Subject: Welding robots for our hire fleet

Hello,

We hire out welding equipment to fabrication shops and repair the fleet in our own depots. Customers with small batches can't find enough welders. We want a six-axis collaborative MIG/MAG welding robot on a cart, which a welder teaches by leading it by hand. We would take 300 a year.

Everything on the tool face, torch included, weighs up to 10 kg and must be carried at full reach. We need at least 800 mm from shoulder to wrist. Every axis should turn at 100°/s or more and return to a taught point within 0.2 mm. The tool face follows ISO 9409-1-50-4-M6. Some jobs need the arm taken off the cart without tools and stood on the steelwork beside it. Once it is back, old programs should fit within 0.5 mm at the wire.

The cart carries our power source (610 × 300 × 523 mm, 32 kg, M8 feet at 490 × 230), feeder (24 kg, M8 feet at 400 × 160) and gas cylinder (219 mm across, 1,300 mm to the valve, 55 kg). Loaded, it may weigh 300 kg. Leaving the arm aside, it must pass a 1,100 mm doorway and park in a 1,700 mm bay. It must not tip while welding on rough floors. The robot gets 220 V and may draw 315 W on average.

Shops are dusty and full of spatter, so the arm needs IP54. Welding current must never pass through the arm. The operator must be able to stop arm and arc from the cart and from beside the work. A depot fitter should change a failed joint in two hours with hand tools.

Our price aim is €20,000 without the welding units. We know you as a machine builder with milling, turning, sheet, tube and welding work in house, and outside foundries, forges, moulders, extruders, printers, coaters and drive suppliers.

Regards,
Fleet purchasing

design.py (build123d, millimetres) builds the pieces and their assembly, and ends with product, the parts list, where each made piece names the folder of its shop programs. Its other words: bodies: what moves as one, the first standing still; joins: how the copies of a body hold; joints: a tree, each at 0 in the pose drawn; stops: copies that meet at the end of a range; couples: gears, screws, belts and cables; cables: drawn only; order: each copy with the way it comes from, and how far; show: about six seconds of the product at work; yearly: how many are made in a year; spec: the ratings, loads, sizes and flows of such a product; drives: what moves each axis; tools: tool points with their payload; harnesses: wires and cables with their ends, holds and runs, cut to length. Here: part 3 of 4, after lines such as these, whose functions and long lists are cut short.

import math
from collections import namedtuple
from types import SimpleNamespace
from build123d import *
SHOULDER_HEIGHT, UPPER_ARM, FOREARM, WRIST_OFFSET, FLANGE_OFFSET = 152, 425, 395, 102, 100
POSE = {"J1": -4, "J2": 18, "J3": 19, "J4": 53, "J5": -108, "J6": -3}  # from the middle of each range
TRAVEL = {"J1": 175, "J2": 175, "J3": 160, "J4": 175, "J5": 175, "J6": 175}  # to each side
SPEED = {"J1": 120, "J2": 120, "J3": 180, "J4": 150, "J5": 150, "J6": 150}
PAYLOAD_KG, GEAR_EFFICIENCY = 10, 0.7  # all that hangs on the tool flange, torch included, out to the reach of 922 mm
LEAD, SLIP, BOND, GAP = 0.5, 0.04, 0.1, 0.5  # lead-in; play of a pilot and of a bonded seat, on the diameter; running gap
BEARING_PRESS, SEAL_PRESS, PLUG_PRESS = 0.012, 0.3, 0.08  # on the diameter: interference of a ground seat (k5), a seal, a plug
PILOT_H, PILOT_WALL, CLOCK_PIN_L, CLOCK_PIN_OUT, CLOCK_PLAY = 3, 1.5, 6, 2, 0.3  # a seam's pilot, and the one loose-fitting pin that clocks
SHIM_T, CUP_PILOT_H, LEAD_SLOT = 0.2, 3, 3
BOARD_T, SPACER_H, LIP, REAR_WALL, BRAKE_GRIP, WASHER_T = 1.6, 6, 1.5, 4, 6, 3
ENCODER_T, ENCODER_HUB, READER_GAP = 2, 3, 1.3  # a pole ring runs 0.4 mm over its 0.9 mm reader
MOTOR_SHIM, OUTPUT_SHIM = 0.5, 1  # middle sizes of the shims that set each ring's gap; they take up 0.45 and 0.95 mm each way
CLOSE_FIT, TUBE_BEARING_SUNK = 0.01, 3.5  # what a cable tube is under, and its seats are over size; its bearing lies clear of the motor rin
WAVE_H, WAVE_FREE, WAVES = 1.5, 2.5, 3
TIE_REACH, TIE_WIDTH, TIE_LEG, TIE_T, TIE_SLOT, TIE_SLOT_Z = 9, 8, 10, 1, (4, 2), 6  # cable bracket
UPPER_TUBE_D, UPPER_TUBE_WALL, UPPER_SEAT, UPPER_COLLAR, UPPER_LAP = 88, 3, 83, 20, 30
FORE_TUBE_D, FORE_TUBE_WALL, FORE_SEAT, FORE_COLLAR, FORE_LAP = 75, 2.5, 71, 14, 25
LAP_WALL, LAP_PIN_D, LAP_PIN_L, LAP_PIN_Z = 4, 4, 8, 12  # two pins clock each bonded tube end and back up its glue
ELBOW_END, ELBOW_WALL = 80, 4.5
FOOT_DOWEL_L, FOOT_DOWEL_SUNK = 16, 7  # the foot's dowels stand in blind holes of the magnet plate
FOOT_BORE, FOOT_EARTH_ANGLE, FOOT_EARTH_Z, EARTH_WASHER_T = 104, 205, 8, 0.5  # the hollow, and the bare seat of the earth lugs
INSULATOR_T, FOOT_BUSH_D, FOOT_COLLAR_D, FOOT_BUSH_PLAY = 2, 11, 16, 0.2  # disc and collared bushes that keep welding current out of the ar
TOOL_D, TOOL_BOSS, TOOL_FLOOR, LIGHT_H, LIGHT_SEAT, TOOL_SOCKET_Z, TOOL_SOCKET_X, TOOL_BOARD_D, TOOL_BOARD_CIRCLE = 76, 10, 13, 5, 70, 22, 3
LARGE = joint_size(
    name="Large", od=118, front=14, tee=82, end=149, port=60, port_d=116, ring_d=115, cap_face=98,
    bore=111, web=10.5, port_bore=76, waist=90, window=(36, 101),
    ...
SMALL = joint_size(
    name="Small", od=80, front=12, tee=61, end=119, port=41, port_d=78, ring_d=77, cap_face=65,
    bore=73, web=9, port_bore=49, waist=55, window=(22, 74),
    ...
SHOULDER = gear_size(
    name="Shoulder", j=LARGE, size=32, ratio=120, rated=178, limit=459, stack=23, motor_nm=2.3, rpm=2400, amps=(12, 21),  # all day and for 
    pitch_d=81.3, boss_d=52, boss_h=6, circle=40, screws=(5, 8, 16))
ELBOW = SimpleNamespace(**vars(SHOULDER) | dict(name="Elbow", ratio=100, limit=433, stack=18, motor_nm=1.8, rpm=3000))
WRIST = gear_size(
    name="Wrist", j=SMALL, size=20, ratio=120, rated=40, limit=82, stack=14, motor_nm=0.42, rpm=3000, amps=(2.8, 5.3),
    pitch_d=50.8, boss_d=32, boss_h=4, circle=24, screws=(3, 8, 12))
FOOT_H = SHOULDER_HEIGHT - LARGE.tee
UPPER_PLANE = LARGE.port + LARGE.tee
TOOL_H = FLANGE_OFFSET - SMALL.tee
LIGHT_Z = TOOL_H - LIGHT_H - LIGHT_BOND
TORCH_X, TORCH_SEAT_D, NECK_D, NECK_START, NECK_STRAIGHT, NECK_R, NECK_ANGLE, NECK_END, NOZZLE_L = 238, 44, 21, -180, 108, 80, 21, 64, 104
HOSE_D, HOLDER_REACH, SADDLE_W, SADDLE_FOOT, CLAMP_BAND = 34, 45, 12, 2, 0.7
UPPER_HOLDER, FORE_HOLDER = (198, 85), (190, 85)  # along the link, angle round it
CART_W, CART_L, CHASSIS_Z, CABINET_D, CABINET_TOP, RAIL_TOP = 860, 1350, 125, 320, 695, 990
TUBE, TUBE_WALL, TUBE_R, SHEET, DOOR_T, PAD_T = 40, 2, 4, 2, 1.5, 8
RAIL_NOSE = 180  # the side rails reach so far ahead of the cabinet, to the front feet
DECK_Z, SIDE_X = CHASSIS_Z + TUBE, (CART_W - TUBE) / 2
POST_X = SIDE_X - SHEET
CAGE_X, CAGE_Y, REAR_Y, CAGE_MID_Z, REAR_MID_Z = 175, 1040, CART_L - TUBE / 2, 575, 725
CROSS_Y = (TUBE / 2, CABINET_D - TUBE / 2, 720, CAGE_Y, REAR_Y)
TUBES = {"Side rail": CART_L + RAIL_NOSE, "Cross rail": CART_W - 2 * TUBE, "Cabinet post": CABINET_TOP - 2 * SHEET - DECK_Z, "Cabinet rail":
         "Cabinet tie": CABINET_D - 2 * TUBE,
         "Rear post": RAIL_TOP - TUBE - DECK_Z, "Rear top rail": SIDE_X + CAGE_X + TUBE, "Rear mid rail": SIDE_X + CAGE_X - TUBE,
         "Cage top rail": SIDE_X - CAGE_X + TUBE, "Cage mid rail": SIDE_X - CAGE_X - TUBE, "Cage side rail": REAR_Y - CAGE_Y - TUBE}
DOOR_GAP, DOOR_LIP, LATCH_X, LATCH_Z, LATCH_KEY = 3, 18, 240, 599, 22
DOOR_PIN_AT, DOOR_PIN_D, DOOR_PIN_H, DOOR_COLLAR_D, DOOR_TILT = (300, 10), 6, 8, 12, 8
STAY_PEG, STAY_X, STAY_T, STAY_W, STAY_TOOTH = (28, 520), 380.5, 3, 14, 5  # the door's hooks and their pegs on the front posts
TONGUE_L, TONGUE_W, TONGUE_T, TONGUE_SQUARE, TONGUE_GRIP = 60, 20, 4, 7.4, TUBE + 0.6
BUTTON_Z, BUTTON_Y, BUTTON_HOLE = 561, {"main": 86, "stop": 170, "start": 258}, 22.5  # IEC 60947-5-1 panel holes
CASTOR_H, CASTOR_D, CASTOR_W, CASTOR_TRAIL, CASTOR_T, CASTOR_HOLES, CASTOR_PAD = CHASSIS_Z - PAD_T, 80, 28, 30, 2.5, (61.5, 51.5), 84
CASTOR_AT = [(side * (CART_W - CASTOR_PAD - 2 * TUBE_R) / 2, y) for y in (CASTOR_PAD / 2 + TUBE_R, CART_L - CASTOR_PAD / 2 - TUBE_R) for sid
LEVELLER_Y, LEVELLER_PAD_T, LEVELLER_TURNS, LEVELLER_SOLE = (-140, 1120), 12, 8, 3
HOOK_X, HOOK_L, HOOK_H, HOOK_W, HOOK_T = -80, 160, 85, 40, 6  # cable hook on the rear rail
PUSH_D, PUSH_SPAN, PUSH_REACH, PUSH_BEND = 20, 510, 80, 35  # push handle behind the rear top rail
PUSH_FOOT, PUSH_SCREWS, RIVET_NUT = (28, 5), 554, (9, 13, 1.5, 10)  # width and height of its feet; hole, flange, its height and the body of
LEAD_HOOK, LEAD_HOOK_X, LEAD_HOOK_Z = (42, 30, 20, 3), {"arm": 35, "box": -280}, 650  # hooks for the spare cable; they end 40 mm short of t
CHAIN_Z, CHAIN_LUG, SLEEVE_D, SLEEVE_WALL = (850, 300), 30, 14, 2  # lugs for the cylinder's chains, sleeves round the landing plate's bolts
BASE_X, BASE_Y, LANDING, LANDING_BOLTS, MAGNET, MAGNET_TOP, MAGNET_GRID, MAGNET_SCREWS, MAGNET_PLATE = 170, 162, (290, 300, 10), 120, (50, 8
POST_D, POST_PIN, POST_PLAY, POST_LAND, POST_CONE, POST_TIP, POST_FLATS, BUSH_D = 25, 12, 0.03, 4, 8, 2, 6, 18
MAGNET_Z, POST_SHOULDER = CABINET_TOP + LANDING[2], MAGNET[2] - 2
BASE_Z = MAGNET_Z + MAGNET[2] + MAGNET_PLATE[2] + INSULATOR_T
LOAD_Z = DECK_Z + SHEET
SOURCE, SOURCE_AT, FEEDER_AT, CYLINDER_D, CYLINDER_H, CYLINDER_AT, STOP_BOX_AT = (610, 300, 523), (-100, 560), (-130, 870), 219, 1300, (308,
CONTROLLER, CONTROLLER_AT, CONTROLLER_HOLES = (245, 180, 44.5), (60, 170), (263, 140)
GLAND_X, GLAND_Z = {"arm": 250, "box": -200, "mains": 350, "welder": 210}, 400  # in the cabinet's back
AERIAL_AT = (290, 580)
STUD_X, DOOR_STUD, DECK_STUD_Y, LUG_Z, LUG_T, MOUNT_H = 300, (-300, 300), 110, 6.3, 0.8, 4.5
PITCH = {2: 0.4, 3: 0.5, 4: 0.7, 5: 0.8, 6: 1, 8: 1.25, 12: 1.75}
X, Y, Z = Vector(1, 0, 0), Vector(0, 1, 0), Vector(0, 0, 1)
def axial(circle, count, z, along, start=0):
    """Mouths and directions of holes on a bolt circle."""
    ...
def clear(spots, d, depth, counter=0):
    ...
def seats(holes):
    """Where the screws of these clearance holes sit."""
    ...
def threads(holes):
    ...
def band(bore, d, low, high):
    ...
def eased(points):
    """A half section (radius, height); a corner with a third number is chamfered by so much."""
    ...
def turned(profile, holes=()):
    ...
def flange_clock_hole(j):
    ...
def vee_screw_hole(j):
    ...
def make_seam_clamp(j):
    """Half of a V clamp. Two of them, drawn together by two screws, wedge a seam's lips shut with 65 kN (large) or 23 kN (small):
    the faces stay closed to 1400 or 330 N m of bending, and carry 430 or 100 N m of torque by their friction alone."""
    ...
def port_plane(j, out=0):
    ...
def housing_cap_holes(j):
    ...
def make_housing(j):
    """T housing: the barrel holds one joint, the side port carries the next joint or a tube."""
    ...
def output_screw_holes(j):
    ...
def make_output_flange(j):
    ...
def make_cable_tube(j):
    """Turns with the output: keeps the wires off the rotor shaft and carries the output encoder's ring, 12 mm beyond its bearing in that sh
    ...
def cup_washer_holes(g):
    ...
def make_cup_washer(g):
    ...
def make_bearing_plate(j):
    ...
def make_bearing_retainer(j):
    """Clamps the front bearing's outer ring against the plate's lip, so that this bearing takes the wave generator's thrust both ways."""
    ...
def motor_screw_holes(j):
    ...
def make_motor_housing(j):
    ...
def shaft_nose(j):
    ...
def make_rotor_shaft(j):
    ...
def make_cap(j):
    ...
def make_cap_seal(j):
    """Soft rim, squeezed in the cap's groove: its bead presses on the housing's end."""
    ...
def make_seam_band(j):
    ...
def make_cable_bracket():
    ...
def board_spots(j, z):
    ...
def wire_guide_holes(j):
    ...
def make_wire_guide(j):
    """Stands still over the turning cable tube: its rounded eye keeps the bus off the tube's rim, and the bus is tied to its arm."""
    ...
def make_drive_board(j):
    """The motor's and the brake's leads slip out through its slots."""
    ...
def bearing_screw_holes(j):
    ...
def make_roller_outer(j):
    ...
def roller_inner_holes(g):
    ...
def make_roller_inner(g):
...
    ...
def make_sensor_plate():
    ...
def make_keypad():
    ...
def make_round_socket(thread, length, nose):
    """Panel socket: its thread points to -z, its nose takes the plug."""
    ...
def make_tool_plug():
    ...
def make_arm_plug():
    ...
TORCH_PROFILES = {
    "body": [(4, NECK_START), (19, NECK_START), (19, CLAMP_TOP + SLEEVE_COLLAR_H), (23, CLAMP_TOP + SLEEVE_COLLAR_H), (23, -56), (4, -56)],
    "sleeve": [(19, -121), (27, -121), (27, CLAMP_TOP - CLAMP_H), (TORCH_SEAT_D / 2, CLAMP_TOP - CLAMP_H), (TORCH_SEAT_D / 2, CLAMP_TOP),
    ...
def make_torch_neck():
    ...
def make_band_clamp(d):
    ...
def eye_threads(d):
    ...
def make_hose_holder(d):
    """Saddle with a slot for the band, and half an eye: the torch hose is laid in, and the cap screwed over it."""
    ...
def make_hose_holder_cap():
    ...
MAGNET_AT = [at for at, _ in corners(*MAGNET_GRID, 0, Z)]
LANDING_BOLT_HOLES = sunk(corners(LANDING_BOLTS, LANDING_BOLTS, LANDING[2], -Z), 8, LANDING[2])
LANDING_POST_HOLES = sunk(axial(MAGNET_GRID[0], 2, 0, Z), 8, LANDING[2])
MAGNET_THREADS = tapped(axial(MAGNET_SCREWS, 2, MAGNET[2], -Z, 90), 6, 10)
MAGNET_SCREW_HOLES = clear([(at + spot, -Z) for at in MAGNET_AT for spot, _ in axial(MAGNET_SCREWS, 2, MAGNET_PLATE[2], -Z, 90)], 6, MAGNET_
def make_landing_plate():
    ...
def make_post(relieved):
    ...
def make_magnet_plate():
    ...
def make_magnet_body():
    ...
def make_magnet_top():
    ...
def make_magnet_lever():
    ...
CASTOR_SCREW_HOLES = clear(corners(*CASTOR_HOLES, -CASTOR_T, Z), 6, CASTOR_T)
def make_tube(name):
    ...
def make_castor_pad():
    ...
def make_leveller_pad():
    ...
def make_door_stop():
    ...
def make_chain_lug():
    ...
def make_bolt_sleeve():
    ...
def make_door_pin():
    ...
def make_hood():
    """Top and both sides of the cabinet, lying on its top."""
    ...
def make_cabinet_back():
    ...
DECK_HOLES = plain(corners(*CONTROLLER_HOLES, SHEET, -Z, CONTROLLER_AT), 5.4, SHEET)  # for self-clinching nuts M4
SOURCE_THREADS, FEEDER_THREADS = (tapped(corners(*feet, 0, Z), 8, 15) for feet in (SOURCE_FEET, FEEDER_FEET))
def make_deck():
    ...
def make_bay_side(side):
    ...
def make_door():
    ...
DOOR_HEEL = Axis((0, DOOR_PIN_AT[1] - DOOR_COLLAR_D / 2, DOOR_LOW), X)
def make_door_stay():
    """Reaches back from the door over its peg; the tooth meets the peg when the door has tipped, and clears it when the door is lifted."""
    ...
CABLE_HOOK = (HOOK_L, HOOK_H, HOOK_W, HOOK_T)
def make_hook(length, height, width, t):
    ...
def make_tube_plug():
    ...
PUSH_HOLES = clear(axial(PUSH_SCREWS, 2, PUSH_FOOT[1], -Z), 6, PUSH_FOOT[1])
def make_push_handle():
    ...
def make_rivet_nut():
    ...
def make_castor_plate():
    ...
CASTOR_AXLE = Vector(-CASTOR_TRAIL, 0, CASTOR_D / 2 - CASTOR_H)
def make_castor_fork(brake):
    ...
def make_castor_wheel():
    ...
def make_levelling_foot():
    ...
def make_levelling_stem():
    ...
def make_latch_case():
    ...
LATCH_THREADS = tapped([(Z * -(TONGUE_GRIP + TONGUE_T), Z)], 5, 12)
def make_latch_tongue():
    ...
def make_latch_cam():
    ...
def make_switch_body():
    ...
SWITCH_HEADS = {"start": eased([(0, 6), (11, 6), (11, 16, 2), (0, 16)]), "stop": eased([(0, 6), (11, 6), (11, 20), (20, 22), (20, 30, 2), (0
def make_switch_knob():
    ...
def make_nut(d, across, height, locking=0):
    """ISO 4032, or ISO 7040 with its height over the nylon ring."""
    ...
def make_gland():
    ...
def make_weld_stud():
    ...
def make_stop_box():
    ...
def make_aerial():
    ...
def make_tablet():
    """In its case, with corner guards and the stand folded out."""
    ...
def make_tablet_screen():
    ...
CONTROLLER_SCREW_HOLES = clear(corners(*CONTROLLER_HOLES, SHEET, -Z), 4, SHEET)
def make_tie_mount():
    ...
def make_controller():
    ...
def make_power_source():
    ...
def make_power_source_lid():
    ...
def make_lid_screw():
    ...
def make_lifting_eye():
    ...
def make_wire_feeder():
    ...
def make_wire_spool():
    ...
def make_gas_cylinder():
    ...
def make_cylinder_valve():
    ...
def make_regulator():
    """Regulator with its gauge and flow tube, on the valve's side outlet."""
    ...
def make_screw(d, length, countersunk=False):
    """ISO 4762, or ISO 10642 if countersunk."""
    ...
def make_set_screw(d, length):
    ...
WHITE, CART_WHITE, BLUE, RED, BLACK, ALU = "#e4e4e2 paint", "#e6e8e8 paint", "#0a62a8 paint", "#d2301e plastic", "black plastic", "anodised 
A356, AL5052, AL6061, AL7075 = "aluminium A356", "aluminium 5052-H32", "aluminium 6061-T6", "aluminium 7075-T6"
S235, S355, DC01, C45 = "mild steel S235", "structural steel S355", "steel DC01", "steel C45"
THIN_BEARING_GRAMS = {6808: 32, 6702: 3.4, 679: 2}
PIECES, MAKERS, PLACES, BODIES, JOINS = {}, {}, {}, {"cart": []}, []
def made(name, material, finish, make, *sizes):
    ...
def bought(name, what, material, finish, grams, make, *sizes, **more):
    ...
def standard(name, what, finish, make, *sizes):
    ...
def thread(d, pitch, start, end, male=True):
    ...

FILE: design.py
for j, ball_bearings, brake_nm, grams in ((LARGE, (6808, 6805, 6702), 3.2, (12, 2, 270, 25, 17, 11, 2.4, 0.6)),
                                          (SMALL, (6804, 6803, 679), 0.6, (5, 1, 95, 10, 13, 8, 0.6, 0.2))):
    n = j.name
    made(f"{n} housing", A356, WHITE, make_housing, j)
    made(f"{n} output flange", AL7075, ALU, make_output_flange, j)
    made(f"{n} cable tube", AL6061, "aluminium", make_cable_tube, j)
    made(f"{n} bearing plate", AL6061, "aluminium", make_bearing_plate, j)
    made(f"{n} bearing retainer", DC01, "blackened steel", make_bearing_retainer, j)
    made(f"{n} motor housing", AL6061, "aluminium", make_motor_housing, j)
    made(f"{n} rotor shaft", C45, "bright steel", make_rotor_shaft, j)
    made(f"{n} cap", AL6061, WHITE, make_cap, j)
    made(f"{n} cap seal", "silicone", RED, make_cap_seal, j)
    made(f"{n} seam clamp", AL7075, ALU, make_seam_clamp, j)
    made(f"{n} seam band", "silicone", "#dededc plastic", make_seam_band, j)
    made(f"{n} drive board", "FR4", "green", make_drive_board, j)
    made(f"{n} wire guide", "PA12", "white plastic", make_wire_guide, j)
    PIECES[f"{n} cable tube"]["threads"] = thread(*j.tube_thread, j.thread, j.tube_end)
    for where, sizes, number in zip(("front", "rear", "tube"), (j.front_bearing, j.rear_bearing, j.tube_bearing), ball_bearings):
        for outer, ring in enumerate(("inner", "outer")):
            if number in THIN_BEARING_GRAMS:
                bought(f"{n} {where} bearing {ring}", "deep groove ball bearing {}-2RS, {} x {} x {}".format(number, *sizes), "bearing steel", "steel",
                       THIN_BEARING_GRAMS[number] / 2, make_ball_race, sizes, outer)
            else:
                standard(f"{n} {where} bearing {ring}", f"BEARING {number}", "steel", make_ball_race, sizes, outer)
    brake = f"spring-applied brake {brake_nm} N m, 48 V 6 W, hollow, {j.brake_d} x {j.brake_h}"
    bought(f"{n} output seal", f"thin shaft seal {j.seal_d} x {j.bore}, NBR, the gear maker's own", "rubber NBR", "black rubber", grams[0], make_lip_seal,
           j.seal_d, j.bore, j.bearing_z, j.bearing_z - j.front)
    bought(f"{n} shaft seal", f"shaft seal G {j.tube_d} x {j.shaft_seal[0]} x {j.shaft_seal[1]}, NBR", "rubber NBR", "black rubber", grams[1], make_lip_seal,
           j.tube_d, j.shaft_seal[0], shaft_nose(j), j.shaft_seal[1])
    bought(f"{n} wave washer", f"wave washer, bearing preload, for bore {j.rear_bearing[1]}, free height {WAVE_FREE}", "spring steel", "blackened steel", grams[7],
           make_wave_washer, j, flexible=True)
    bought(f"{n} brake", brake, "steel", "blackened steel", grams[2], make_brake, j, threads=threads(brake_threads(j)))
    bought(f"{n} brake disc", brake, "steel", "steel", grams[3], make_flatted_disc, j, j.brake_circle - 8, j.boss_end + 1, 3)
    poles = f"nonius encoder ring {j.encoder_d}, axial, 32 and 31 pole pairs of {j.pole} mm, on a steel back"
    bought(f"{n} motor encoder ring", f"{poles}, hub {j.rear_bearing[0]}", "steel", "nickel", grams[4], make_motor_ring, j, threads=threads(ring_screw_hole(j)))
    bought(f"{n} output encoder ring", f"{poles}, bore {j.tube_thread[0]}", "steel", "nickel", grams[5], make_ring, j.tube_thread[0] + 2 * CLOSE_FIT,
           j.encoder_d, j.ring, ENCODER_T)
    for ring, bore, d, top, t in (("motor", j.tube_bearing[1], j.rear_bearing[0], j.motor_ring, MOTOR_SHIM),
                                  ("output", j.tube_thread[0], j.tube_d + 2 * GAP, j.ring, OUTPUT_SHIM)):
        bought(f"{n} {ring} ring shim", f"precision shim ring {bore} x {d}, picked from 0.05 to {2 * t - 0.05:g} in steps of 0.05", "stainless steel",
               "stainless steel", round((d ** 2 - bore ** 2) * t / 160, 1), turned, band(bore + BOND, d - BOND, top - t, top))
    bought(f"{n} tube nut", "panel nut M{} x {}, set with 0.5 N m and thread locker".format(*j.tube_thread), "brass", "nickel", grams[6], make_nut,
           j.tube_thread[0], *j.tube_nut, threads=thread(*j.tube_thread, 0, j.tube_nut[1], False))
    bought(f"{n} output friction shim", f"diamond-coated friction disc {j.race_d} x {SHIM_T}, for the output bearing", "spring steel", "nickel",
           round(j.race_d ** 2 / 950, 1), make_output_shim, j)
for g, grams in ((SHOULDER, (445, 178, 267, 461, 191, 450, 480)), (ELBOW, (445, 178, 267, 396, 155)), (WRIST, (130, 56, 84, 112, 49, 120, 125))):
    n, j = g.name, g.j
    reducer = f"strain wave reducer, hollow cup component set {g.size}, {g.ratio} to 1, {g.rated} N m, {g.limit} N m at starts and stops"
    roller = f"bolted crossed roller bearing {j.hub_d} x {j.gear_d} x {j.bearing_w}, for gear size {g.size}"
    motor = f"frameless torque motor {j.stator_d} x {g.stack}, bore {j.rotor_bore}, {g.motor_nm} N m, wound for 48 V and {g.rpm} rpm"
    bought(f"{n} circular spline", reducer, "ductile iron", "grey steel", grams[0], make_circular_spline, g)
    bought(f"{n} flexspline", reducer, "alloy steel", "bright steel", grams[1], make_flexspline, g)
    bought(f"{n} wave generator", reducer, "bearing steel", "bright steel", grams[2], make_wave_generator, g)
    bought(f"{n} stator", motor, "laminated silicon steel", "copper", grams[3], make_stator, g)
    bought(f"{n} rotor", motor, "steel ring with neodymium magnets", "nickel", grams[4], make_rotor, g)
    if g is g.kin:
        bought(f"{n} roller bearing outer", roller, "bearing steel", "steel", grams[5], make_roller_outer, j)
        bought(f"{n} roller bearing inner", roller, "bearing steel", "steel", grams[6], make_roller_inner, g, threads=threads(roller_inner_holes(g)))
        bought(f"{n} friction shim", f"diamond-coated friction disc {g.boss_d} x {SHIM_T}, for gear size {g.size}", "spring steel", "nickel",
               round(g.boss_d ** 2 / 1200, 1), make_friction_shim, g)
        made(f"{n} cup washer", S355, "blackened steel", make_cup_washer, g)
standard("Set screw M2x3", "ISO4026 M2x3", "blackened steel", make_set_screw, 2, 3)
made("Cable bracket", AL5052, "aluminium", make_cable_bracket)
bought("Board spacer", f"aluminium spacer 3.2 x 6 x {SPACER_H}", "aluminium", "aluminium", 0.3, make_ring, 3.2, 6, 0, SPACER_H)
made("Foot", A356, WHITE, make_foot)
made("Foot insulator", "phenolic laminate", "#4a2c18 plastic", make_foot_insulator)
bought("Foot bush", f"collared insulating bush for M8, {FOOT_BUSH_D} x {FOOT_COLLAR_D}, G10", "glass epoxy laminate", "#c9c58f plastic", 1.5, make_foot_bush)
bought("Foot washer", "small washer M8, ISO 7092, 300 HV", "steel", "zinc steel", 1.5, turned, band(8.4, 15, 0, 1.6))
bought("Ceramic dowel", f"insulating dowel 8 m6 x {FOOT_DOWEL_L}, zirconia, as for welding jigs", "zirconia ceramic", "white", 6, turned,
       eased([(0, 0), ((8 + BEARING_PRESS) / 2, 0, LEAD), ((8 + BEARING_PRESS) / 2, FOOT_DOWEL_L, LEAD), (0, FOOT_DOWEL_L)]))
bought("Toothed washer M4", "toothed lock washer 4.3 x 8", "stainless steel", "stainless steel", 0.15, turned, band(4.3, 8, 0, EARTH_WASHER_T))
made("Upper tube", AL6061, WHITE, make_link_tube, UPPER_TUBE)
made("Upper flange", AL6061, ALU, make_upper_flange)
made("Collar band", "silicone", "#7c8791 plastic", make_collar)
made("Elbow bend", A356, WHITE, make_elbow_bend)
made("Forearm tube", AL6061, WHITE, make_link_tube, FORE_TUBE)
made("Forearm flange", AL6061, WHITE, make_forearm_flange)
made("Tool flange", AL6061, ALU, make_tool_flange)
made("Light ring", "acrylic", "#8ff0b0 plastic", make_light_ring)
made("Tool board", "FR4", "green", make_tool_board)
made("Tool wire bridge", "PA12", "white plastic", make_tool_wire_bridge)
bought("Tool button", "sealed metal push button 8 mm, 24 V, 1 NO, with leads", "stainless steel", "stainless steel", 4, make_tool_button,
       threads=thread(8, 0.75, 0, -8))
bought("Arm socket", "M23 power panel socket, 6 pins of 28 A, M20 thread, with leads", "brass", "nickel", 60, make_round_socket, 20, 14, 23,
       threads=thread(20, 1.5, 0, -14) + thread(23, 1, 3, 10))
bought("Arm plug", "M23 power cable plug, 6 pins of 28 A, with coupling nut", "brass", BLACK, 90, make_arm_plug, threads=thread(23, 1, 3.5, 10, False))
bought("Tool socket", "M12 panel socket, 8 pins, with leads", "brass", "nickel", 12, make_round_socket, 12, 8, 12,
       threads=thread(12, 1, 0, -8) + thread(12, 1, 3, 10))
bought("Tool plug", "M12 angled plug, 8 pins, two cable outlets", "PA6", BLACK, 25, make_tool_plug, threads=thread(12, 1, 3.5, 10, False))
made("Bracket plate", AL6061, ALU, make_bracket_plate)
made("Bracket leg", AL6061, ALU, make_bracket_leg)
made("Clamp body", AL6061, ALU, make_clamp_half, CLAMP_BODY_SIDE, CLAMP_BODY_HOLES)

made("Clamp cap", AL6061, ALU, make_clamp_half, CLAMP_CAP_SIDE, CLAMP_CAP_HOLES)
made("Sensor adapter", AL6061, ALU, make_sensor_adapter)
made("Handle disc", AL6061, ALU, make_handle_disc)
made("Guiding handle", AL6061, ALU, make_guiding_handle)
SENSOR = "six-axis force sensor 200 N, 24 V 2 W, RS-485"
bought("Force sensor", SENSOR, "aluminium", "#96101a paint", 180, make_force_sensor)
bought("Force sensor plate", SENSOR, "aluminium", "#96101a paint", 50, make_sensor_plate, threads=threads(SENSOR_THREADS))
bought("Keypad", "self-adhesive membrane keypad, 6 keys on a resistor ladder", "PET", "#e8e6cf plastic", 8, make_keypad)
TORCH = "robot MIG/MAG torch 500 A, 21 degree neck"
for part, material, finish, grams in (("body", "aluminium", "aluminium", 380), ("sleeve", "glass epoxy laminate", "#8a5a1c plastic", 40),
                                      ("nut", "PA6", BLACK, 130), ("boot", "PA6", BLACK, 260),
                                      ("nozzle", "copper", "#8d8778 paint", 170), ("tip", "copper", "copper", 70)):
    bought(f"Torch {part}", TORCH, material, finish, grams, turned, TORCH_PROFILES[part])
bought("Torch neck", TORCH, "stainless steel", "#66645e paint", 380, make_torch_neck)
for name, d in (("Upper", UPPER_TUBE_D), ("Forearm", FORE_TUBE_D)):
    bought(f"{name} hose holder", f"split hose eye {HOSE_D} on a saddle for tube {d}, with brass inserts", "PA6", "#b9bcc0 plastic", 11, make_hose_holder, d,
           threads=threads(eye_threads(d)))
    bought(f"{name} band clamp", f"worm-drive hose clamp, band 10 x {CLAMP_BAND}, for tube {d}", "stainless steel", "stainless steel", 24, make_band_clamp, d,
           flexible=True)
bought("Hose holder cap", f"cap of a split hose eye {HOSE_D}", "PA6", "#b9bcc0 plastic", 5, make_hose_holder_cap)
made("Round post", C45, "blackened steel", make_post, False)
made("Relieved post", C45, "blackened steel", make_post, True)
bought("Post bush", f"hardened drill bush DIN 179 A {POST_PIN} x {MAGNET_PLATE[2]}", "steel", "blackened steel", 13, make_ring, POST_PIN + 0.02, BUSH_D + 0.02, 0,
       MAGNET_PLATE[2])
made("Landing plate", S235, "blackened steel", make_landing_plate)
made("Magnet plate", AL6061, ALU, make_magnet_plate)
SWITCHABLE = "switchable permanent magnet with lever and detent, 450 kg"
bought("Magnet body", SWITCHABLE, "steel", "nickel", 1650, make_magnet_body)
bought("Magnet top", SWITCHABLE, "aluminium", "#a3141c paint", 140, make_magnet_top, threads=threads(MAGNET_THREADS))
bought("Magnet lever", SWITCHABLE, "steel", "black paint", 260, make_magnet_lever)
for name in TUBES:
    made(name, S235, CART_WHITE, make_tube, name)
made("Castor pad", S235, CART_WHITE, make_castor_pad)
made("Leveller pad", S235, CART_WHITE, make_leveller_pad)
made("Door stop", S235, CART_WHITE, make_door_stop)
made("Door pin", S235, CART_WHITE, make_door_pin)
made("Chain lug", S235, CART_WHITE, make_chain_lug)
made("Bolt sleeve", S235, CART_WHITE, make_bolt_sleeve)
made("Cable hook", S235, CART_WHITE, make_hook, *CABLE_HOOK)
made("Lead hook", S235, CART_WHITE, make_hook, *LEAD_HOOK)
made("Hood", DC01, CART_WHITE, make_hood)
made("Cabinet back", DC01, CART_WHITE, make_cabinet_back)
made("Deck", DC01, CART_WHITE, make_deck)
made("Right bay side", DC01, BLUE, make_bay_side, 1)
made("Left bay side", DC01, BLUE, make_bay_side, -1)
made("Door", DC01, BLUE, make_door)
made("Door stay", S235, BLUE, make_door_stay)
bought("Tube plug", "ribbed square tube plug 40 x 40 x 2", "LDPE", "#e6e8e8 plastic", 7, make_tube_plug)
bought("Push handle", f"bow handle {PUSH_D} x {PUSH_SPAN}, with feet for M6", "aluminium", "black paint", 550, make_push_handle)
bought("Rivet nut", "flat-head rivet nut M6, knurled, for 0.5 to 3 mm", "steel", "zinc steel", 4, make_rivet_nut,
       threads=thread(6, 1, RIVET_NUT[2], -RIVET_NUT[3], False))
for kind, brake in (("Front", True), ("Rear", False)):
    castor = f"swivel castor{' with brake' * brake}, {CASTOR_D} x {CASTOR_W} PU, plate 77 x 67, 120 kg"
    bought(f"{kind} castor plate", castor, "steel", "zinc steel", 153, make_castor_plate)
    bought(f"{kind} castor fork", castor, "steel", "zinc steel", 240 + 40 * brake, make_castor_fork, brake)
    bought(f"{kind} castor wheel", castor, "PA6", "#cfc77a plastic", 120, make_castor_wheel)
LEVELLER = "levelling foot M12 x 110, base 80 with a non-slip sole, 500 kg"
bought("Levelling sole", LEVELLER, "rubber NBR", "black rubber", 16, turned, band(0, 76, 0, LEVELLER_SOLE))
bought("Levelling foot", LEVELLER, "PA6", BLACK, 70, make_levelling_foot)
bought("Levelling stem", LEVELLER, "steel", "zinc steel", 100, make_levelling_stem, threads=thread(12, 1.75, 40, 140))
standard("Nut M12", "ISO4032 M12", "zinc steel", make_nut, 12, 18, 10.8)
standard("Lock nut M8", "ISO7040 M8", "zinc steel", make_nut, 8, 13, 6.8, 9.2)
standard("Washer M8", "ISO7089 M8", "zinc steel", turned, band(8.4, 16, 0, 1.6))
standard("Clinch nut", "CLINCH M4", "zinc steel", turned, [(2, -0.9), (2.7, -0.9), (2.7, 0), (3.95, 0), (3.95, 2), (2, 2)])
for d, length in ((SMALL.clock_pin, CLOCK_PIN_L), (LARGE.clock_pin, CLOCK_PIN_L), (LAP_PIN_D, LAP_PIN_L), (6, 14)):
    standard(f"Dowel {d}x{length}", f"ISO2338 {d}x{length}", "steel", turned, band(0, d, 0, length))
LATCH = "flush snap-in quarter-turn latch with detent"
bought("Latch case", LATCH, "PA6", "chrome", 40, make_latch_case)
bought("Latch cam", LATCH, "steel", "blackened steel", 38, make_latch_cam, threads=threads(LATCH_THREADS))
made("Latch tongue", S235, "blackened steel", make_latch_tongue)
for kind, what, finish in (("main", "rotary main switch 22 mm, 2 poles, 250 V 16 A", "#3a1214 plastic"),
                           ("stop", "emergency stop button 22 mm, 40 mm head, 2 NC", "#b5141e plastic"),
                           ("start", "lit push button 22 mm, green, 24 V, 1 NO, spring return", "#46d6a4 plastic")):
    bought(f"{kind.title()} switch", what, "brass", "chrome" if kind != "main" else BLACK, 35, make_switch_body, threads=thread(22, 1, 0, -14))
    bought(f"{kind.title()} button", what, "PA6", finish, 8, *((turned, SWITCH_HEADS[kind]) if kind in SWITCH_HEADS else (make_switch_knob,)))
bought("Switch nut", "panel nut M22 x 1", "brass", "nickel", 6, make_nut, 22, 26, 4, threads=thread(22, 1, 0, 4, False))
standard("Gland", "GLAND M16", BLACK, make_gland)
bought("Gland nut", "panel nut M16 x 1.5", "PA6", BLACK, 2, make_nut, 16, 22, 5, threads=thread(16, 1.5, 0, 5, False))
bought("Tie mount", "self-adhesive cable tie mount 19 x 19", "PA6", BLACK, 0.8, make_tie_mount)
bought("Earth stud", "weld stud M5 x 16, ISO 13918 PT, steel 4.8, copper plated", S235, "copper", 2.1, make_weld_stud, threads=thread(5, 0.8, 2, 16))
bought("Toothed washer", "toothed lock washer 5.3 x 10", "spring steel", "zinc steel", 0.3, turned, band(5.3, 10, 0, 0.6))
standard("Nut M5", "ISO4032 M5", "zinc steel", make_nut, 5, 8, 4.7)
STOP_BOX = "button box 136 x 60 with emergency stop, 2 NC"
bought("Button box", STOP_BOX, "ABS", "#e8b414 plastic", 230, make_stop_box)
bought("Button box mushroom", STOP_BOX, "PA6", "#b5141e plastic", 14, turned, SWITCH_HEADS["stop"])
bought("Controller", "robot controller 220 V 2 kW, fused, 48 V out on a slow 16 A breaker, two-channel stop input and output, Wi-Fi", "steel", "zinc steel",
       2500, make_controller)
bought("Aerial", "Wi-Fi puck aerial 46 mm, M16 stud, with its lead", "ABS", BLACK, 30, make_aerial, threads=thread(16, 1.5, 0, -12))
PENDANT = "cordless teach tablet, 10 inch, in a rugged case with a stand"
bought("Tablet", PENDANT, "ABS", BLACK, 800, make_tablet)
bought("Tablet screen", PENDANT, "glass", "#1c4f86 plastic", 110, make_tablet_screen)
WELDER = "MIG/MAG inverter power source 500 A, 380 V, robot interface with two-channel stop input"
bought("Power source", WELDER, "steel", "#2c3438 paint", 29000, make_power_source, threads=threads(SOURCE_THREADS))
bought("Power source lid", WELDER, "steel", "#c4101e paint", 2500, make_power_source_lid)
bought("Power source eye", WELDER, "steel", "zinc steel", 120, make_lifting_eye)
bought("Power source lid screw", WELDER, "steel", "blackened steel", 6, make_lid_screw)
FEEDER = "four-roll wire feeder with a 15 kg spool"
bought("Wire feeder", FEEDER, "steel", "#26292c paint", 9000, make_wire_feeder, threads=threads(FEEDER_THREADS))
bought("Wire spool", FEEDER, "steel", BLACK, 15000, make_wire_spool)
GAS = "shielding gas cylinder 40 l with valve and regulator"
bought("Gas cylinder", GAS, "steel", "#55585c paint", 53000, make_gas_cylinder)
bought("Cylinder valve", GAS, "steel", "black paint", 900, make_cylinder_valve)
bought("Regulator", GAS, "brass", "brass", 1100, make_regulator)


# ---------------------------------------------------------------- where each copy sits, in the order of assembly
def fit(name, body, *places):
    first = len(PLACES.setdefault(name, []))
    PLACES[name] += [place.location if isinstance(place, Plane) else place for place in places]
    names = [f"{name}-{first + k + 1}" for k in range(len(places))]
    BODIES.setdefault(body, []).extend(names)
    return names


def copies(name):
    make, sizes = MAKERS[name]
    piece = make(*sizes)
    return [place * piece for place in PLACES[name]]


def point(frame, *at):
    return (frame * Pos(*at)).position


def way(frame, along):
    return point(frame, along) - frame.position


def put(names, side=None, travel=200):
    return {"put": names, "from": side, "travel": travel} if side is not None else {"put": names}


def group(name, steps, side=None, travel=200):
    return [{"group": name, "steps": steps}, put([f"@{name}"], side, travel)]


def join(first, second, how):
    JOINS.extend([a, b, how] for a in first for b in second)
    return first


def screws(d, length, body, frame, holes, travel=200):
    """Puts a screw into each of these clearance holes; those that point one way go in together."""
    name = f"{'Sunk screw' if holes[0].sink else 'Screw'} M{d}x{length}"
    standard(name, f"{'ISO10642' if holes[0].sink else 'ISO4762'} M{d}x{length}", "zinc steel", make_screw, d, length, bool(holes[0].sink))
    names = fit(name, body, *[frame * seat for seat in seats(holes)])
    if all(h.along == holes[0].along for h in holes):
        return [put(names, way(frame, -holes[0].along), travel)]
    return [put([name], way(frame, -h.along), length + 10) for name, h in zip(names, holes)]


def dowels(name, body, frame, holes, into, sunk_by=0):
    """Presses a pin into each of these holes, one at a time."""
    names = fit(name, body, *[frame * Plane(h.at + h.along * sunk_by, z_dir=-h.along).location for h in holes])
    join(names, into, "press")
    return [put([name], way(frame, -h.along), 20) for name, h in zip(names, holes)]


def level(start, along):
    return Plane(start, x_dir=along.cross(Z), z_dir=along)


CHAIN_AT = [(Vector(SIDE_X, CAGE_Y + (TUBE + CHAIN_LUG) / 2, z), Vector(CAGE_X + (TUBE + CHAIN_LUG) / 2, REAR_Y, z)) for z in CHAIN_Z]
STUD_AT = {"back": Plane((STUD_X, CABINET_D, GLAND_Z), X, -Y).location, "deck": Pos(DOOR_STUD[0], DECK_STUD_Y, LOAD_Z),
           "door": Plane((DOOR_STUD[0], DOOR_T, DOOR_STUD[1]), X, Y).location}


def weld_stud(body, place, sheet):
    stud = fit("Earth stud", body, place)
    join(sheet, stud, "weld")
    return put(stud, way(place, Z), 20)


def fit_frame():
    """The weldment: MIG fillets on the tubes and pads, stitches on the sheets."""
    low, high, top, half = DECK_Z - TUBE / 2, CABINET_TOP - SHEET - TUBE / 2, RAIL_TOP - TUBE / 2, TUBE / 2
    steps = []

    def weld(name, place, onto, side=Z):
        names = join(fit(name, "cart", place), onto, "weld")
        steps.append(put(names, side, CABINET_TOP))
        return names

    left = fit("Side rail", "cart", level((-SIDE_X, -RAIL_NOSE, low), Y))
    steps.append(put(left))
    cross = [weld("Cross rail", level((half - SIDE_X, y, low), X), left, X) for y in CROSS_Y]
    rails = {-1: left, 1: weld("Side rail", level((SIDE_X, -RAIL_NOSE, low), Y), sum(cross, []), X)}
    for x, y in CASTOR_AT:
        weld("Castor pad", Pos(x, y, CASTOR_H), rails[1 if x > 0 else -1] + cross[0 if y < CABINET_D else -1], -Z)
    for side in rails:
        for y in LEVELLER_Y:
            weld("Leveller pad", Pos(side * SIDE_X, y, CHASSIS_Z - LEVELLER_PAD_T), rails[side], -Z)
    deck = join(fit("Deck", "cart", Pos(Z=DECK_Z)), sum(cross, []) + rails[-1] + rails[1], "weld")
    clinched = join(fit("Clinch nut", "cart", *[Pos(h.at.X, h.at.Y, DECK_Z) * Rot(X=180) for h in DECK_HOLES]), deck, "press")
    steps += group("deck", [put(deck), put(clinched, -Z)], Z)
    posts = {(side, y): weld("Cabinet post", Pos(side * POST_X, y, DECK_Z) * Rot(Z=90 * side), rails[side]) for y in CROSS_Y[:2] for side in rails}
    beams = [weld("Cabinet rail", level((half - POST_X, y, high), X), posts[-1, y] + posts[1, y]) for y in CROSS_Y[:2]]
    for side in rails:
        weld("Cabinet tie", level((side * POST_X, TUBE, high), Y), posts[side, CROSS_Y[0]] + posts[side, CROSS_Y[1]])
        tie = weld("Cabinet tie", level((BASE_X + side * LANDING_BOLTS / 2, TUBE, high), Y), beams[0] + beams[1])
        for row in (-1, 1):
            weld("Bolt sleeve", Pos(BASE_X + side * LANDING_BOLTS / 2, BASE_Y + row * LANDING_BOLTS / 2, high - half), tie)
        weld("Door pin", Pos(side * DOOR_PIN_AT[0], DOOR_PIN_AT[1], DECK_Z), cross[0], -Y)
        weld("Door pin", Plane((side * (POST_X - half), *STAY_PEG), Z, X * -side), posts[side, CROSS_Y[0]], -Y)
    weld("Door stop", Pos(0, 1.5 * DOOR_LIP, high - half - PAD_T), beams[0], -Y)
    weld("Hood", Pos(Z=CABINET_TOP) * Rot(Y=180), sum(posts.values(), beams[0] + beams[1]))
    back = weld("Cabinet back", Plane((0, CABINET_D + SHEET, LOAD_Z), X, -Y), posts[-1, CROSS_Y[1]] + posts[1, CROSS_Y[1]] + beams[1] + deck)
    steps += [weld_stud("cart", STUD_AT["back"], back), weld_stud("cart", STUD_AT["deck"], deck)]
    for x in LEAD_HOOK_X.values():
        weld("Lead hook", Pos(x, CABINET_D + SHEET, LEAD_HOOK_Z) * Rot(Z=180), back)
    rear = [weld("Rear post", Pos(x, y, DECK_Z), onto) for x, y, onto in ((-SIDE_X, REAR_Y, left), (CAGE_X, REAR_Y, cross[4]), (CAGE_X, CAGE_Y, cross[3]),
                                                                          (SIDE_X, CAGE_Y, rails[1]))]
    for lugs in reversed(CHAIN_AT):
        for at, post in zip(lugs, (rear[3], rear[1])):
            weld("Chain lug", Pos(at), post)
    mid = weld("Rear mid rail", level((half - SIDE_X, REAR_Y, REAR_MID_Z), X), rear[0] + rear[1])
    weld("Cable hook", Pos(HOOK_X, REAR_Y + 10, REAR_MID_Z + half), mid)
    weld("Cage mid rail", level((CAGE_X + half, CAGE_Y, CAGE_MID_Z), X), rear[2] + rear[3])
    weld("Cage side rail", level((CAGE_X, CAGE_Y + half, CAGE_MID_Z), Y), rear[1] + rear[2])
    tops = weld("Rear top rail", level((-CART_W / 2, REAR_Y, top), X), rear[0] + rear[1]) + weld("Cage top rail", level((CAGE_X - half, CAGE_Y, top), X),
                                                                                                 rear[2] + rear[3])
    weld("Cage side rail", level((CAGE_X, CAGE_Y + half, top), Y), tops)
    for side, name, post in ((1, "Right bay side", rear[3]), (-1, "Left bay side", rear[0])):
        weld(name, Plane((side * (CART_W / 2 - 3), 0, 0), Y * -side, X * -side), rails[side] + post, X * side)
    ends = [((side * SIDE_X, y, low), out) for side in rails for y, out in ((-RAIL_NOSE, -Y), (CART_L, Y))]
    ends += [((-CART_W / 2, REAR_Y, top), -X), ((CAGE_X + half, REAR_Y, top), X), ((CAGE_X - half, CAGE_Y, top), -X), ((CART_W / 2, CAGE_Y, top), X)]
    for k, (at, out) in enumerate(ends):
        steps.append(put(join(fit("Tube plug", "cart", Plane(at, Z, out)), [(left + rails[1] + tops)[k // 2]], "press"), out, 30))
    behind = Plane(((TUBES["Rear top rail"] - CART_W) / 2, CART_L, top), X, Y).location
    nuts, handle = fit("Rivet nut", "cart", *[behind * Pos(X=h.at.X) for h in PUSH_HOLES]), behind * Pos(Z=RIVET_NUT[2])
    return [*steps, put(join(nuts, tops[:1], "crimp"), Y), put(fit("Push handle", "cart", handle), Y), *screws(6, 16, "cart", handle, PUSH_HOLES)]


JOINTS, STOPS = [], []


def hinge(name, on, moves, at, axis, **more):
    JOINTS.append({"name": name, "type": "hinge", "on": on, "moves": moves, "at": at, "axis": axis, **more})


def fit_running_gear():
    steps = []
    for k, ((x, y), turn) in enumerate(zip(CASTOR_AT, (180, 0, -90, 180)), 1):
        kind, plate = "Front" if y < CABINET_D else "Rear", Pos(x, y, CASTOR_H)
        fork = plate * Rot(Z=turn)
        steps.append(put(fit(f"{kind} castor plate", "cart", plate) + fit(f"{kind} castor fork", f"fork {k}",
                                                                          fork) + fit(f"{kind} castor wheel", f"wheel {k}",
                                                                                      fork * Pos(CASTOR_AXLE) * Rot(X=90)), -Z))
        steps += screws(6, 10, "cart", plate, CASTOR_SCREW_HOLES)
        hinge(f"swivel {k}", "cart", f"fork {k}", plate.position, Z)
        hinge(f"wheel {k}", f"fork {k}", f"wheel {k}", point(fork, CASTOR_AXLE), way(fork, Y))
    for k, place in enumerate([Pos(side * SIDE_X, y) for side in (-1, 1) for y in LEVELLER_Y], 1):
        name, lock, turn = f"leveller {k}", f"leveller nut {k}", 360 * LEVELLER_TURNS
        foot = [copy for part in ("foot", "stem", "sole") for copy in fit(f"Levelling {part}", name, place)]
        steps += group(name, [put(foot), put(fit("Nut M12", lock, place * Pos(Z=CHASSIS_Z - LEVELLER_PAD_T) * Rot(X=180)), Z)], -Z)
        helix = {"type": "screw", "at": place.position, "axis": Z, "pitch": PITCH[12]}
        JOINTS.append({"name": name, "on": "cart", "moves": name, **helix, "range": [0, turn], "after": {lock: -turn}})
        JOINTS.append({"name": lock, "on": name, "moves": lock, **helix, "range": [-turn, 0]})
    return steps


SWITCH_AT = {kind: Plane((CART_W / 2, y, BUTTON_Z), Z, X).location for kind, y in BUTTON_Y.items()}
GLAND_AT = {kind: Plane((x, CABINET_D + SHEET, GLAND_Z), X, Y).location for kind, x in GLAND_X.items()}
AERIAL_FRAME = Plane((AERIAL_AT[0], CABINET_D + SHEET, AERIAL_AT[1]), X, Y).location
CONTROLLER_FRAME, STOP_BOX_FRAME = Pos(*CONTROLLER_AT, LOAD_Z), Pos(*STOP_BOX_AT, CABINET_TOP)
MOUNT_AT = {name: Plane(*sizes).location for name, sizes in {  # foot, way of the wires, normal
    "panel low": ((250, CONTROLLER_AT[1] - 45, LOAD_Z), X, Z), "panel high": ((CART_W / 2 - SHEET, BUTTON_Y["stop"], 285), Z, -X),
                                                             "mains": ((GLAND_X["mains"], CABINET_D, 290), -Z, -Y),
    "lead front": ((385, 560, LOAD_Z), -Y, Z), "lead rear": ((130, 1240, LOAD_Z), -Y, Z), "arm": ((0, CABINET_D, 330), X, -Y),
    "lead middle": ((385, 860, LOAD_Z), -Y, Z)}.items()}


def fit_earth_nuts(body, stud, lugs):
    """The lugs lie between the two nuts."""
    return [put(fit(name, body, stud * Pos(Z=z)), way(stud, Z), 20) for name, z in (("Toothed washer", 1), ("Nut M5", 1.6), ("Nut M5", LUG_Z + lugs * LUG_T))]


def fit_cabinet():
    steps = [put(fit("Controller", "cart", CONTROLLER_FRAME), -Y, 400), *screws(4, 6, "cart", CONTROLLER_FRAME, CONTROLLER_SCREW_HOLES)]
    behind = Pos(Z=-SHEET) * Rot(X=180)
    for kind, place in SWITCH_AT.items():
        switch, button = fit(f"{kind.title()} switch", "cart", place), fit(f"{kind.title()} button", f"{kind} button", place)
        steps += [put(switch + button, X, 80), put(fit("Switch nut", "cart", place * behind), -X, 80)]
        if kind == "main":
            hinge("main switch", "cart", "main button", place.position, X, range=[0, 90], holds_by=switch + button)
        else:
            JOINTS.append({"name": f"{kind} button", "type": "slide", "on": "cart", "moves": f"{kind} button", "at": place.position, "axis": -X,
                           "range": [0, 4], "holds_by": switch + button})
    for name, place in [*(("Gland", place) for place in GLAND_AT.values()), ("Aerial", AERIAL_FRAME)]:
        steps += [put(fit(name, "cart", place), Y, 30), put(fit("Gland nut", "cart", place * behind), -Y, 30)]
    steps += fit_earth_nuts("cart", STUD_AT["back"], 2) + fit_earth_nuts("cart", STUD_AT["deck"], 1)
    for name, place in MOUNT_AT.items():
        sheet = "Hood-1" if name == "panel high" else "Deck-1" if place.position.Z == LOAD_Z else "Cabinet back-1"
        steps.append(put(join(fit("Tie mount", "cart", place), [sheet], "glue"), way(place, Z), 20))
    return steps


def fit_door():
    """The door stands on two pins: unlatched, it tips forward onto its stays, and is lifted off by its top edge."""
    door, heel = fit("Door", "door", Plane((0, 0, 0), -X, Y)), DOOR_HEEL.position
    stays = join(fit("Door stay", "door", *[Plane.YZ.offset(side * STAY_X - STAY_T / 2) for side in (-1, 1)]), door, "weld")
    leaf = [put(door), put(stays, Y, 30), weld_stud("door", STUD_AT["door"], door), *fit_earth_nuts("door", STUD_AT["door"], 1)]
    for side, hand in ((-1, "left latch"), (1, "right latch")):
        case, cam = Plane((side * LATCH_X, 0, LATCH_Z), X * side, -Y), Plane((side * (LATCH_X + LATCH_KEY), 0, LATCH_Z), X, -Y)
        latch = join(fit("Latch case", "door", case), door, "snap") + fit("Latch cam", hand, cam)
        leaf += [put(latch, -Y, 60), put(fit("Latch tongue", hand, cam.offset(-TONGUE_GRIP - TONGUE_T)), Y, 20),
                 *screws(5, 10, hand, cam.location, clear([LATCH_THREADS[0][:2]], 5, TONGUE_T))]
        hinge(hand, "door", hand, cam.origin, Y * side, range=[0, 90], holds_by=latch)
    hinge("door", "cart", "door", heel, X, range=[0, DOOR_TILT], after={"left latch": 90, "right latch": 90}, holds_by="hand", lifts_off=True)
    STOPS.append({"joint": "door", "at": 0, "between": ["Door-1", "Door stop-1"]})
    STOPS.append({"joint": "door", "at": DOOR_TILT, "between": ["Door stay-1", "Door pin-2"]})
    return [{"group": "door", "steps": leaf}, {"put": ["@door"], "turn": {"at": heel, "axis": X, "angle": DOOR_TILT}, "path": [Z * 2 * DOOR_PIN_H, Y * -100]}]


def fit_magnet_base():
    landing, plate = Pos(BASE_X, BASE_Y, CABINET_TOP), Pos(BASE_X, BASE_Y, MAGNET_Z + MAGNET[2])
    posts = [fit(name, "cart", landing * Pos(h.at + Z * LANDING[2]))[0] for name, h in zip(("Round post", "Relieved post"), LANDING_POST_HOLES)]
    steps = [*group("landing", [put(fit("Landing plate", "cart", landing)), put(posts, Z), *screws(8, 25, "cart", landing, LANDING_POST_HOLES)], Z),
             *screws(8, 65, "cart", landing, LANDING_BOLT_HOLES)]
    for name, below in (("Washer M8", 0), ("Lock nut M8", 1.6)):
        under = [landing * Pos(h.at.X, h.at.Y, -SHEET - TUBE - below) * Rot(X=180) for h in LANDING_BOLT_HOLES]
        steps.append({"put": fit(name, "cart", *under), "path": [Z * -60, Y * -CABINET_D]})
    bushes = join(fit("Post bush", "cart", *[plate * Pos(h.at) for h in LANDING_POST_HOLES]), ["Magnet plate-1"], "press")
    base = [put(fit("Magnet plate", "cart", plate)), put(bushes, Z)]
    for k, at in enumerate(MAGNET_AT, 1):
        place = Pos(BASE_X + at.X, BASE_Y + at.Y, MAGNET_Z) * Rot(Z=0 if at.X > 0 else 180)
        head = fit("Magnet top", "cart", place) + fit("Magnet lever", f"magnet lever {k}", place * Pos(Z=MAGNET[2]))
        base.append(put(join(fit("Magnet body", "cart", place), ["Landing plate-1"], "magnet") + head, way(place, X), 100))
        hinge(f"magnet {k}", "cart", f"magnet lever {k}", place.position, Z * math.copysign(1, at.X * at.Y), range=[0, 180], holds_by=head)
    base += screws(6, 20, "cart", plate, MAGNET_SCREW_HOLES)
    base.append(put(join(fit("Ceramic dowel", "cart", *[plate * Pos(at) for at, _ in foot_dowel_spots(MAGNET_PLATE[2] - FOOT_DOWEL_SUNK, Z)]),
                         ["Magnet plate-1"], "press"), Z))
    return steps + group("magnet base", base, Z)


BASE = Pos(BASE_X, BASE_Y, BASE_Z)
LINK1 = BASE * Rot(Z=POSE["J1"])
LINK2 = LINK1 * Pos(Z=SHOULDER_HEIGHT) * Rot(X=POSE["J2"])
LINK3 = LINK2 * Pos(Z=UPPER_ARM) * Rot(X=POSE["J3"])
LINK4 = LINK3 * Pos(WRIST_OFFSET, 0, FOREARM) * Rot(X=POSE["J4"])
LINK5 = LINK4 * Pos(Z=WRIST_OFFSET) * Rot(Z=POSE["J5"])
TOOL = LINK5 * Rot(X=POSE["J6"]) * Plane((FLANGE_OFFSET, 0, 0), Z, -X).location
TORCH_FRAME = TOOL * Pos(X=TORCH_X)
LINKS = ("cart", "shoulder", "upper arm", "forearm", "wrist 1", "wrist 2", "tool")


def axis(number, gear, case, out, sense):
    """case, out: the joint's frame on its housing and on its output. In J1 and J2 the housing is the side that moves; sense turns the joint's z into the axis."""
    inner, outer = LINKS[number - 1:number + 1]
    return SimpleNamespace(name=f"J{number}", g=gear, j=gear.j, case=case, out=out, up=way(case, Z), axis=way(case, Z) * sense, inner=inner, outer=outer,
                           housed=outer if number < 3 else inner, driven=inner if number < 3 else outer)


J1, J2, J3, J4, J5, J6 = AXES = (
    axis(1, SHOULDER, LINK1 * Pos(Z=FOOT_H), BASE * Pos(Z=FOOT_H), 1),
    axis(2, SHOULDER, LINK2 * Plane((LARGE.port, 0, 0), Z, X).location, LINK1 * Plane((LARGE.port, 0, SHOULDER_HEIGHT), Z, X).location, 1),
    axis(3, ELBOW, LINK2 * Plane((LARGE.port, 0, UPPER_ARM), -Z, X).location, LINK3 * Plane((LARGE.port, 0, 0), Z, X).location, 1),
    axis(4, WRIST, LINK3 * Plane((SMALL.tee, 0, FOREARM), -Z, -X).location, LINK4 * Plane((-SMALL.port, 0, 0), -Z, -X).location, -1),
    axis(5, WRIST, LINK4 * Plane((0, 0, SMALL.tee), -X, -Z).location, LINK5 * Plane((0, 0, -SMALL.port), -X, -Z).location, -1),
    axis(6, WRIST, LINK5 * Plane((SMALL.tee, 0, 0), -Z, -X).location, TOOL * Pos(Z=TOOL_H), -1))
DRIVES, COUPLES = [], []

def fit_joint(a):
    """One joint, built and run in on the bench. The cable tube's glue sets with the tube in its bearing.
    Each pole ring's shim is picked after gauging from its reader to its seat, for a gap of 0.4 +-0.05 mm."""
    j, g, up, spin = a.j, a.g, a.up, f"{a.name} rotor"
    still = lambda owner, kind, z=0: fit(f"{owner.name} {kind}", a.housed, a.case * Pos(Z=z))
    slow = lambda owner, kind: fit(f"{owner.name} {kind}", a.driven, a.out)
    fast = lambda owner, kind, z=0: fit(f"{owner.name} {kind}", spin, a.case * Pos(Z=z))
    housing, plate, can, stator, brake = still(j, "housing"), still(j, "bearing plate"), still(j, "motor housing"), still(g, "stator"), still(j, "brake")
    cup, flange, tube = slow(g, "flexspline"), slow(j, "output flange"), slow(j, "cable tube")
    shaft, rotor, wave = fast(j, "rotor shaft"), fast(g, "rotor"), fast(g, "wave generator")
    board, guide = still(j, "drive board", j.board), still(j, "wire guide")
    bracket_spot = axial(j.brake_circle, 1, j.brake_end + TIE_T, -Z)
    bracket = fit("Cable bracket", a.housed, a.case * Pos(bracket_spot[0][0]) * Rot(X=180))
    grub = fit("Set screw M2x3", spin, a.case * Plane((j.flats / 2 + 3, 0, j.motor_ring - LIP), z_dir=X).location)
    a.housing, a.stator, a.brake, a.board, a.bracket, a.guide, a.flange = housing[0], stator[0], brake[0], board[0], bracket[0], guide[0], flange[0]
    gear = [put(still(g.kin, "roller bearing outer") + slow(g.kin, "roller bearing inner")), put(slow(g.kin, "friction shim"), up), put(cup, up),
            put(slow(g.kin, "cup washer"), up), *screws(*g.screws[::2], a.driven, a.out, cup_washer_holes(g))]
    steady = join(fast(j, "tube bearing outer", j.journal), shaft, "press") + fit(f"{j.name} tube bearing inner", a.driven, a.out * Pos(Z=j.journal))
    motor = [put(shaft), put(steady, up), put(join(rotor, shaft, "glue"), -up), put(plate, -up),
             put(join(fast(j, "front bearing inner", j.race), shaft, "press") + still(j, "front bearing outer", j.race), -up),
             put(still(j, "bearing retainer"), -up), put(wave, -up), put(join(fast(j, "shaft seal"), wave, "press"), -up),
             *screws(*j.wave_screws[::2], spin, a.case, wave_screw_holes(j)),
             put(join(fast(j, "rear bearing inner", j.rear), shaft, "press") + still(j, "rear bearing outer", j.rear), up), put(still(j, "wave washer"), up),
             *group(f"{a.name} stator", [put(can), put(join(stator, can, "glue"), -up)], up),
             put(brake + fast(j, "brake disc"), up), *screws(3, BRAKE_GRIP + REAR_WALL, a.housed, a.case, brake_screw_holes(j)),
             put(fast(j, "motor ring shim"), up), put(fast(j, "motor encoder ring"), up), put(grub, way(a.case, X), 40),
             put(bracket, up), *screws(3, 6, a.housed, a.case, clear(bracket_spot, 3, TIE_T))]
    steps = [put(housing), *group(f"{a.name} gear", gear, -up), *screws(*j.bearing_screws[::2], a.housed, a.case, bearing_screw_holes(j)),
             put(join(still(j, "output seal"), housing, "press"), -up), put(still(g, "circular spline"), up),
             *group(f"{a.name} motor", motor, up), *screws(*j.spline_screws[::2], a.housed, a.case, motor_screw_holes(j)),
             *group(f"{a.name} output", [put(flange), *fit_clock_pin(j, a.driven, a.out, flange), put(join(tube, flange, "glue"), up),
                                         put(slow(j, "output friction shim"), up)], -up),
             *screws(*j.output_screws[::2], a.driven, a.out, output_screw_holes(j)),
             put(fit("Board spacer", a.housed, *[a.case * Pos(at) for at, _ in board_spots(j, j.brake_end)]), up), put(board, up),
             *screws(3, 12, a.housed, a.case, clear(board_spots(j, j.top)[:1], 3, BOARD_T)),
             put(slow(j, "output ring shim"), up), put(slow(j, "output encoder ring"), up),
             put(fit(f"{j.name} tube nut", a.driven, a.out * Pos(Z=j.ring + ENCODER_T)), up),
             put(guide, up), *screws(3, 16, a.housed, a.case, wire_guide_holes(j))]
    hinge(a.name, a.inner, a.outer, a.case.position, a.axis, range=[side * TRAVEL[a.name] - POSE[a.name] for side in (-1, 1)])
    hinge(spin, a.housed, spin, a.case.position, a.axis)
    COUPLES.append({"follows": spin, "drive": a.name, "ratio": g.ratio if a.housed == a.outer else -g.ratio, "between": wave + cup, "unit": True})
    all_day = g.motor_nm * g.ratio * GEAR_EFFICIENCY
    DRIVES.append({"joint": a.name, "by": stator + rotor, "rated": min(g.rated, int(round(all_day, 1))), "peak": int(all_day * g.amps[1] / g.amps[0]),
                   "speed": SPEED[a.name], "brake": True})
    return steps


def fit_clock_pin(j, body, frame, flange):
    return dowels(f"Dowel {j.clock_pin}x{CLOCK_PIN_L}", body, frame, flange_clock_hole(j), flange, CLOCK_PIN_L - CLOCK_PIN_OUT)


def fit_seam(j, body, frame, lips, band_name=None):
    """The pilot centres a seam, its face squares it and its pin clocks it; the clamp's halves close over both lips, and a band is stretched over them."""
    places = [frame, frame * Rot(Z=180)]
    halves = join(fit(f"{j.name} seam clamp", body, *places), lips, "clamp")
    return [*[put([half], way(place, Y), j.ring_d / 2) for half, place in zip(halves, places)],
            *[step for place in places for step in screws(*j.vee_screw, body, place, vee_screw_hole(j), j.ring_d / 2)],
            {"put": fit(band_name or f"{j.name} seam band", body, frame), "in_place": "opened"}]


def fit_lap_pins(body, frame, sizes, tube):
    return dowels(f"Dowel {LAP_PIN_D}x{LAP_PIN_L}", body, frame, link_tube_holes(*sizes), tube, LAP_PIN_L + 0.1)


def port(a):
    return a.case * port_plane(a.j, a.j.port).location


ARM_SOCKET, TOOL_PLUG = BASE * FOOT_SOCKET.location, TOOL * TOOL_SOCKET.location * Rot(Z=52)


def fit_arm():
    tie, lug = BASE * FOOT_TIE.offset(-TIE_T).location, BASE * FOOT_EARTH.location
    foot = [put(fit("Foot", "cart", BASE)), put(fit("Cable bracket", "cart", tie), -Z), *screws(3, 6, "cart", tie, clear([(Vector(), Z)], 3, TIE_T)),
            put(fit("Arm socket", "cart", ARM_SOCKET), -X, 40), put(fit("Toothed washer M4", "cart", lug), -Z),
            *screws(4, 10, "cart", lug, clear([(Z * (EARTH_WASHER_T + 2 * LUG_T), -Z)], 4, EARTH_WASHER_T))]
    on_seats = lambda z: [BASE * Pos(h.at + Z * z) for h in FOOT_BOLT_HOLES]
    steps = [put(fit("Foot insulator", "cart", BASE), Z), *group("foot", foot, Z), put(fit("Foot bush", "cart", *on_seats(0)), Z),
             put(fit("Foot washer", "cart", *on_seats(INSULATOR_T)), Z), *screws(8, 30, "cart", BASE * Pos(Z=INSULATOR_T + 1.6), FOOT_BOLT_HOLES),
             put(fit("Arm plug", "cart", ARM_SOCKET), -X, 40)]
    steps += group("J1", fit_joint(J1), J1.up) + fit_seam(LARGE, J1.driven, J1.out, [J1.flange, "Foot-1"])
    steps += group("J2", fit_joint(J2), J2.up) + fit_seam(LARGE, J2.driven, J2.out, [J2.flange, J1.housing])
    along, start = way(LINK2, Z), port(J2) * Pos(Z=UPPER_COLLAR)
    ends, tube = fit("Upper flange", "upper arm", port(J2), port(J3)), fit("Upper tube", "upper arm", start)
    link = [put(join(tube, ends, "glue")), put(ends[:1], -along), put(ends[1:], along), *fit_lap_pins("upper arm", start, UPPER_TUBE, tube),
            *fit_clock_pin(LARGE, "upper arm", port(J2), ends[:1]), *fit_clock_pin(LARGE, "upper arm", port(J3), ends[1:])]
    steps += group("upper tube", link, along) + fit_seam(LARGE, "upper arm", port(J2), [ends[0], J2.housing], "Collar band")
    steps += group("J3", fit_joint(J3), along) + fit_seam(LARGE, "upper arm", port(J3), [ends[1], J3.housing], "Collar band")
    along, start = way(LINK3, Z), LINK3 * Pos(Z=ELBOW_END)
    bend, tube, end = fit("Elbow bend", "forearm", LINK3), fit("Forearm tube", "forearm", start), fit("Forearm flange", "forearm", port(J4))
    forearm = [put(bend), put(join(tube, bend + end, "glue"), along), put(end, along), *fit_lap_pins("forearm", start, FORE_TUBE, tube),
               *fit_clock_pin(SMALL, "forearm", port(J4), end), *group("J4", fit_joint(J4), along), *fit_seam(SMALL, "forearm", port(J4), [*end, J4.housing])]
    steps += group("forearm", forearm, -J3.up) + fit_seam(LARGE, "forearm", J3.out, [J3.flange, *bend])
    for before, a in ((J4, J5), (J5, J6)):
        steps += group(a.name, fit_joint(a), -before.up) + fit_seam(SMALL, before.driven, before.out, [before.flange, a.housing])
    up = J6.up
    end = [put(fit("Tool flange", "tool", TOOL)), put(join(fit("Light ring", "tool", TOOL * Pos(Z=LIGHT_Z)), ["Tool flange-1"], "glue"), up),
           put(fit("Board spacer", "tool", *[TOOL * Pos(at) for at, _ in tool_board_spots(TOOL_FLOOR)]), up),
           put(fit("Tool board", "tool", TOOL * Pos(Z=TOOL_BOARD_Z)), up), put(fit("Tool socket", "tool", TOOL * TOOL_SOCKET.location), way(TOOL, X), 30),
           put(fit("Tool button", "tool", TOOL * TOOL_BUTTON.location), way(TOOL, TOOL_BUTTON.z_dir), 30),
           put(fit("Tool wire bridge", "tool", TOOL), up), *screws(3, 16, "tool", TOOL, TOOL_BRIDGE_HOLES)]
    steps += group("tool end", end, -up) + fit_seam(SMALL, "tool", J6.out, [J6.flange, "Tool flange-1"])
    for a in AXES:  # a cap's seal is stretched over its brim into the groove
        cap = fit(f"{a.j.name} cap", a.housed, a.case)
        steps += [put(cap, a.up, 40), *screws(3, 8, a.housed, a.case, housing_cap_holes(a.j)),
                  put(join(fit(f"{a.j.name} cap seal", a.housed, a.case), cap, "snap"), a.up, 20)]
    return steps


UPPER_HOLDER_AT, FORE_HOLDER_AT = LINK2 * Pos(UPPER_PLANE, 0, UPPER_HOLDER[0]) * Rot(Z=UPPER_HOLDER[1]), LINK3 * Pos(Z=FORE_HOLDER[0]) * Rot(Z=FORE_HOLDER[1])
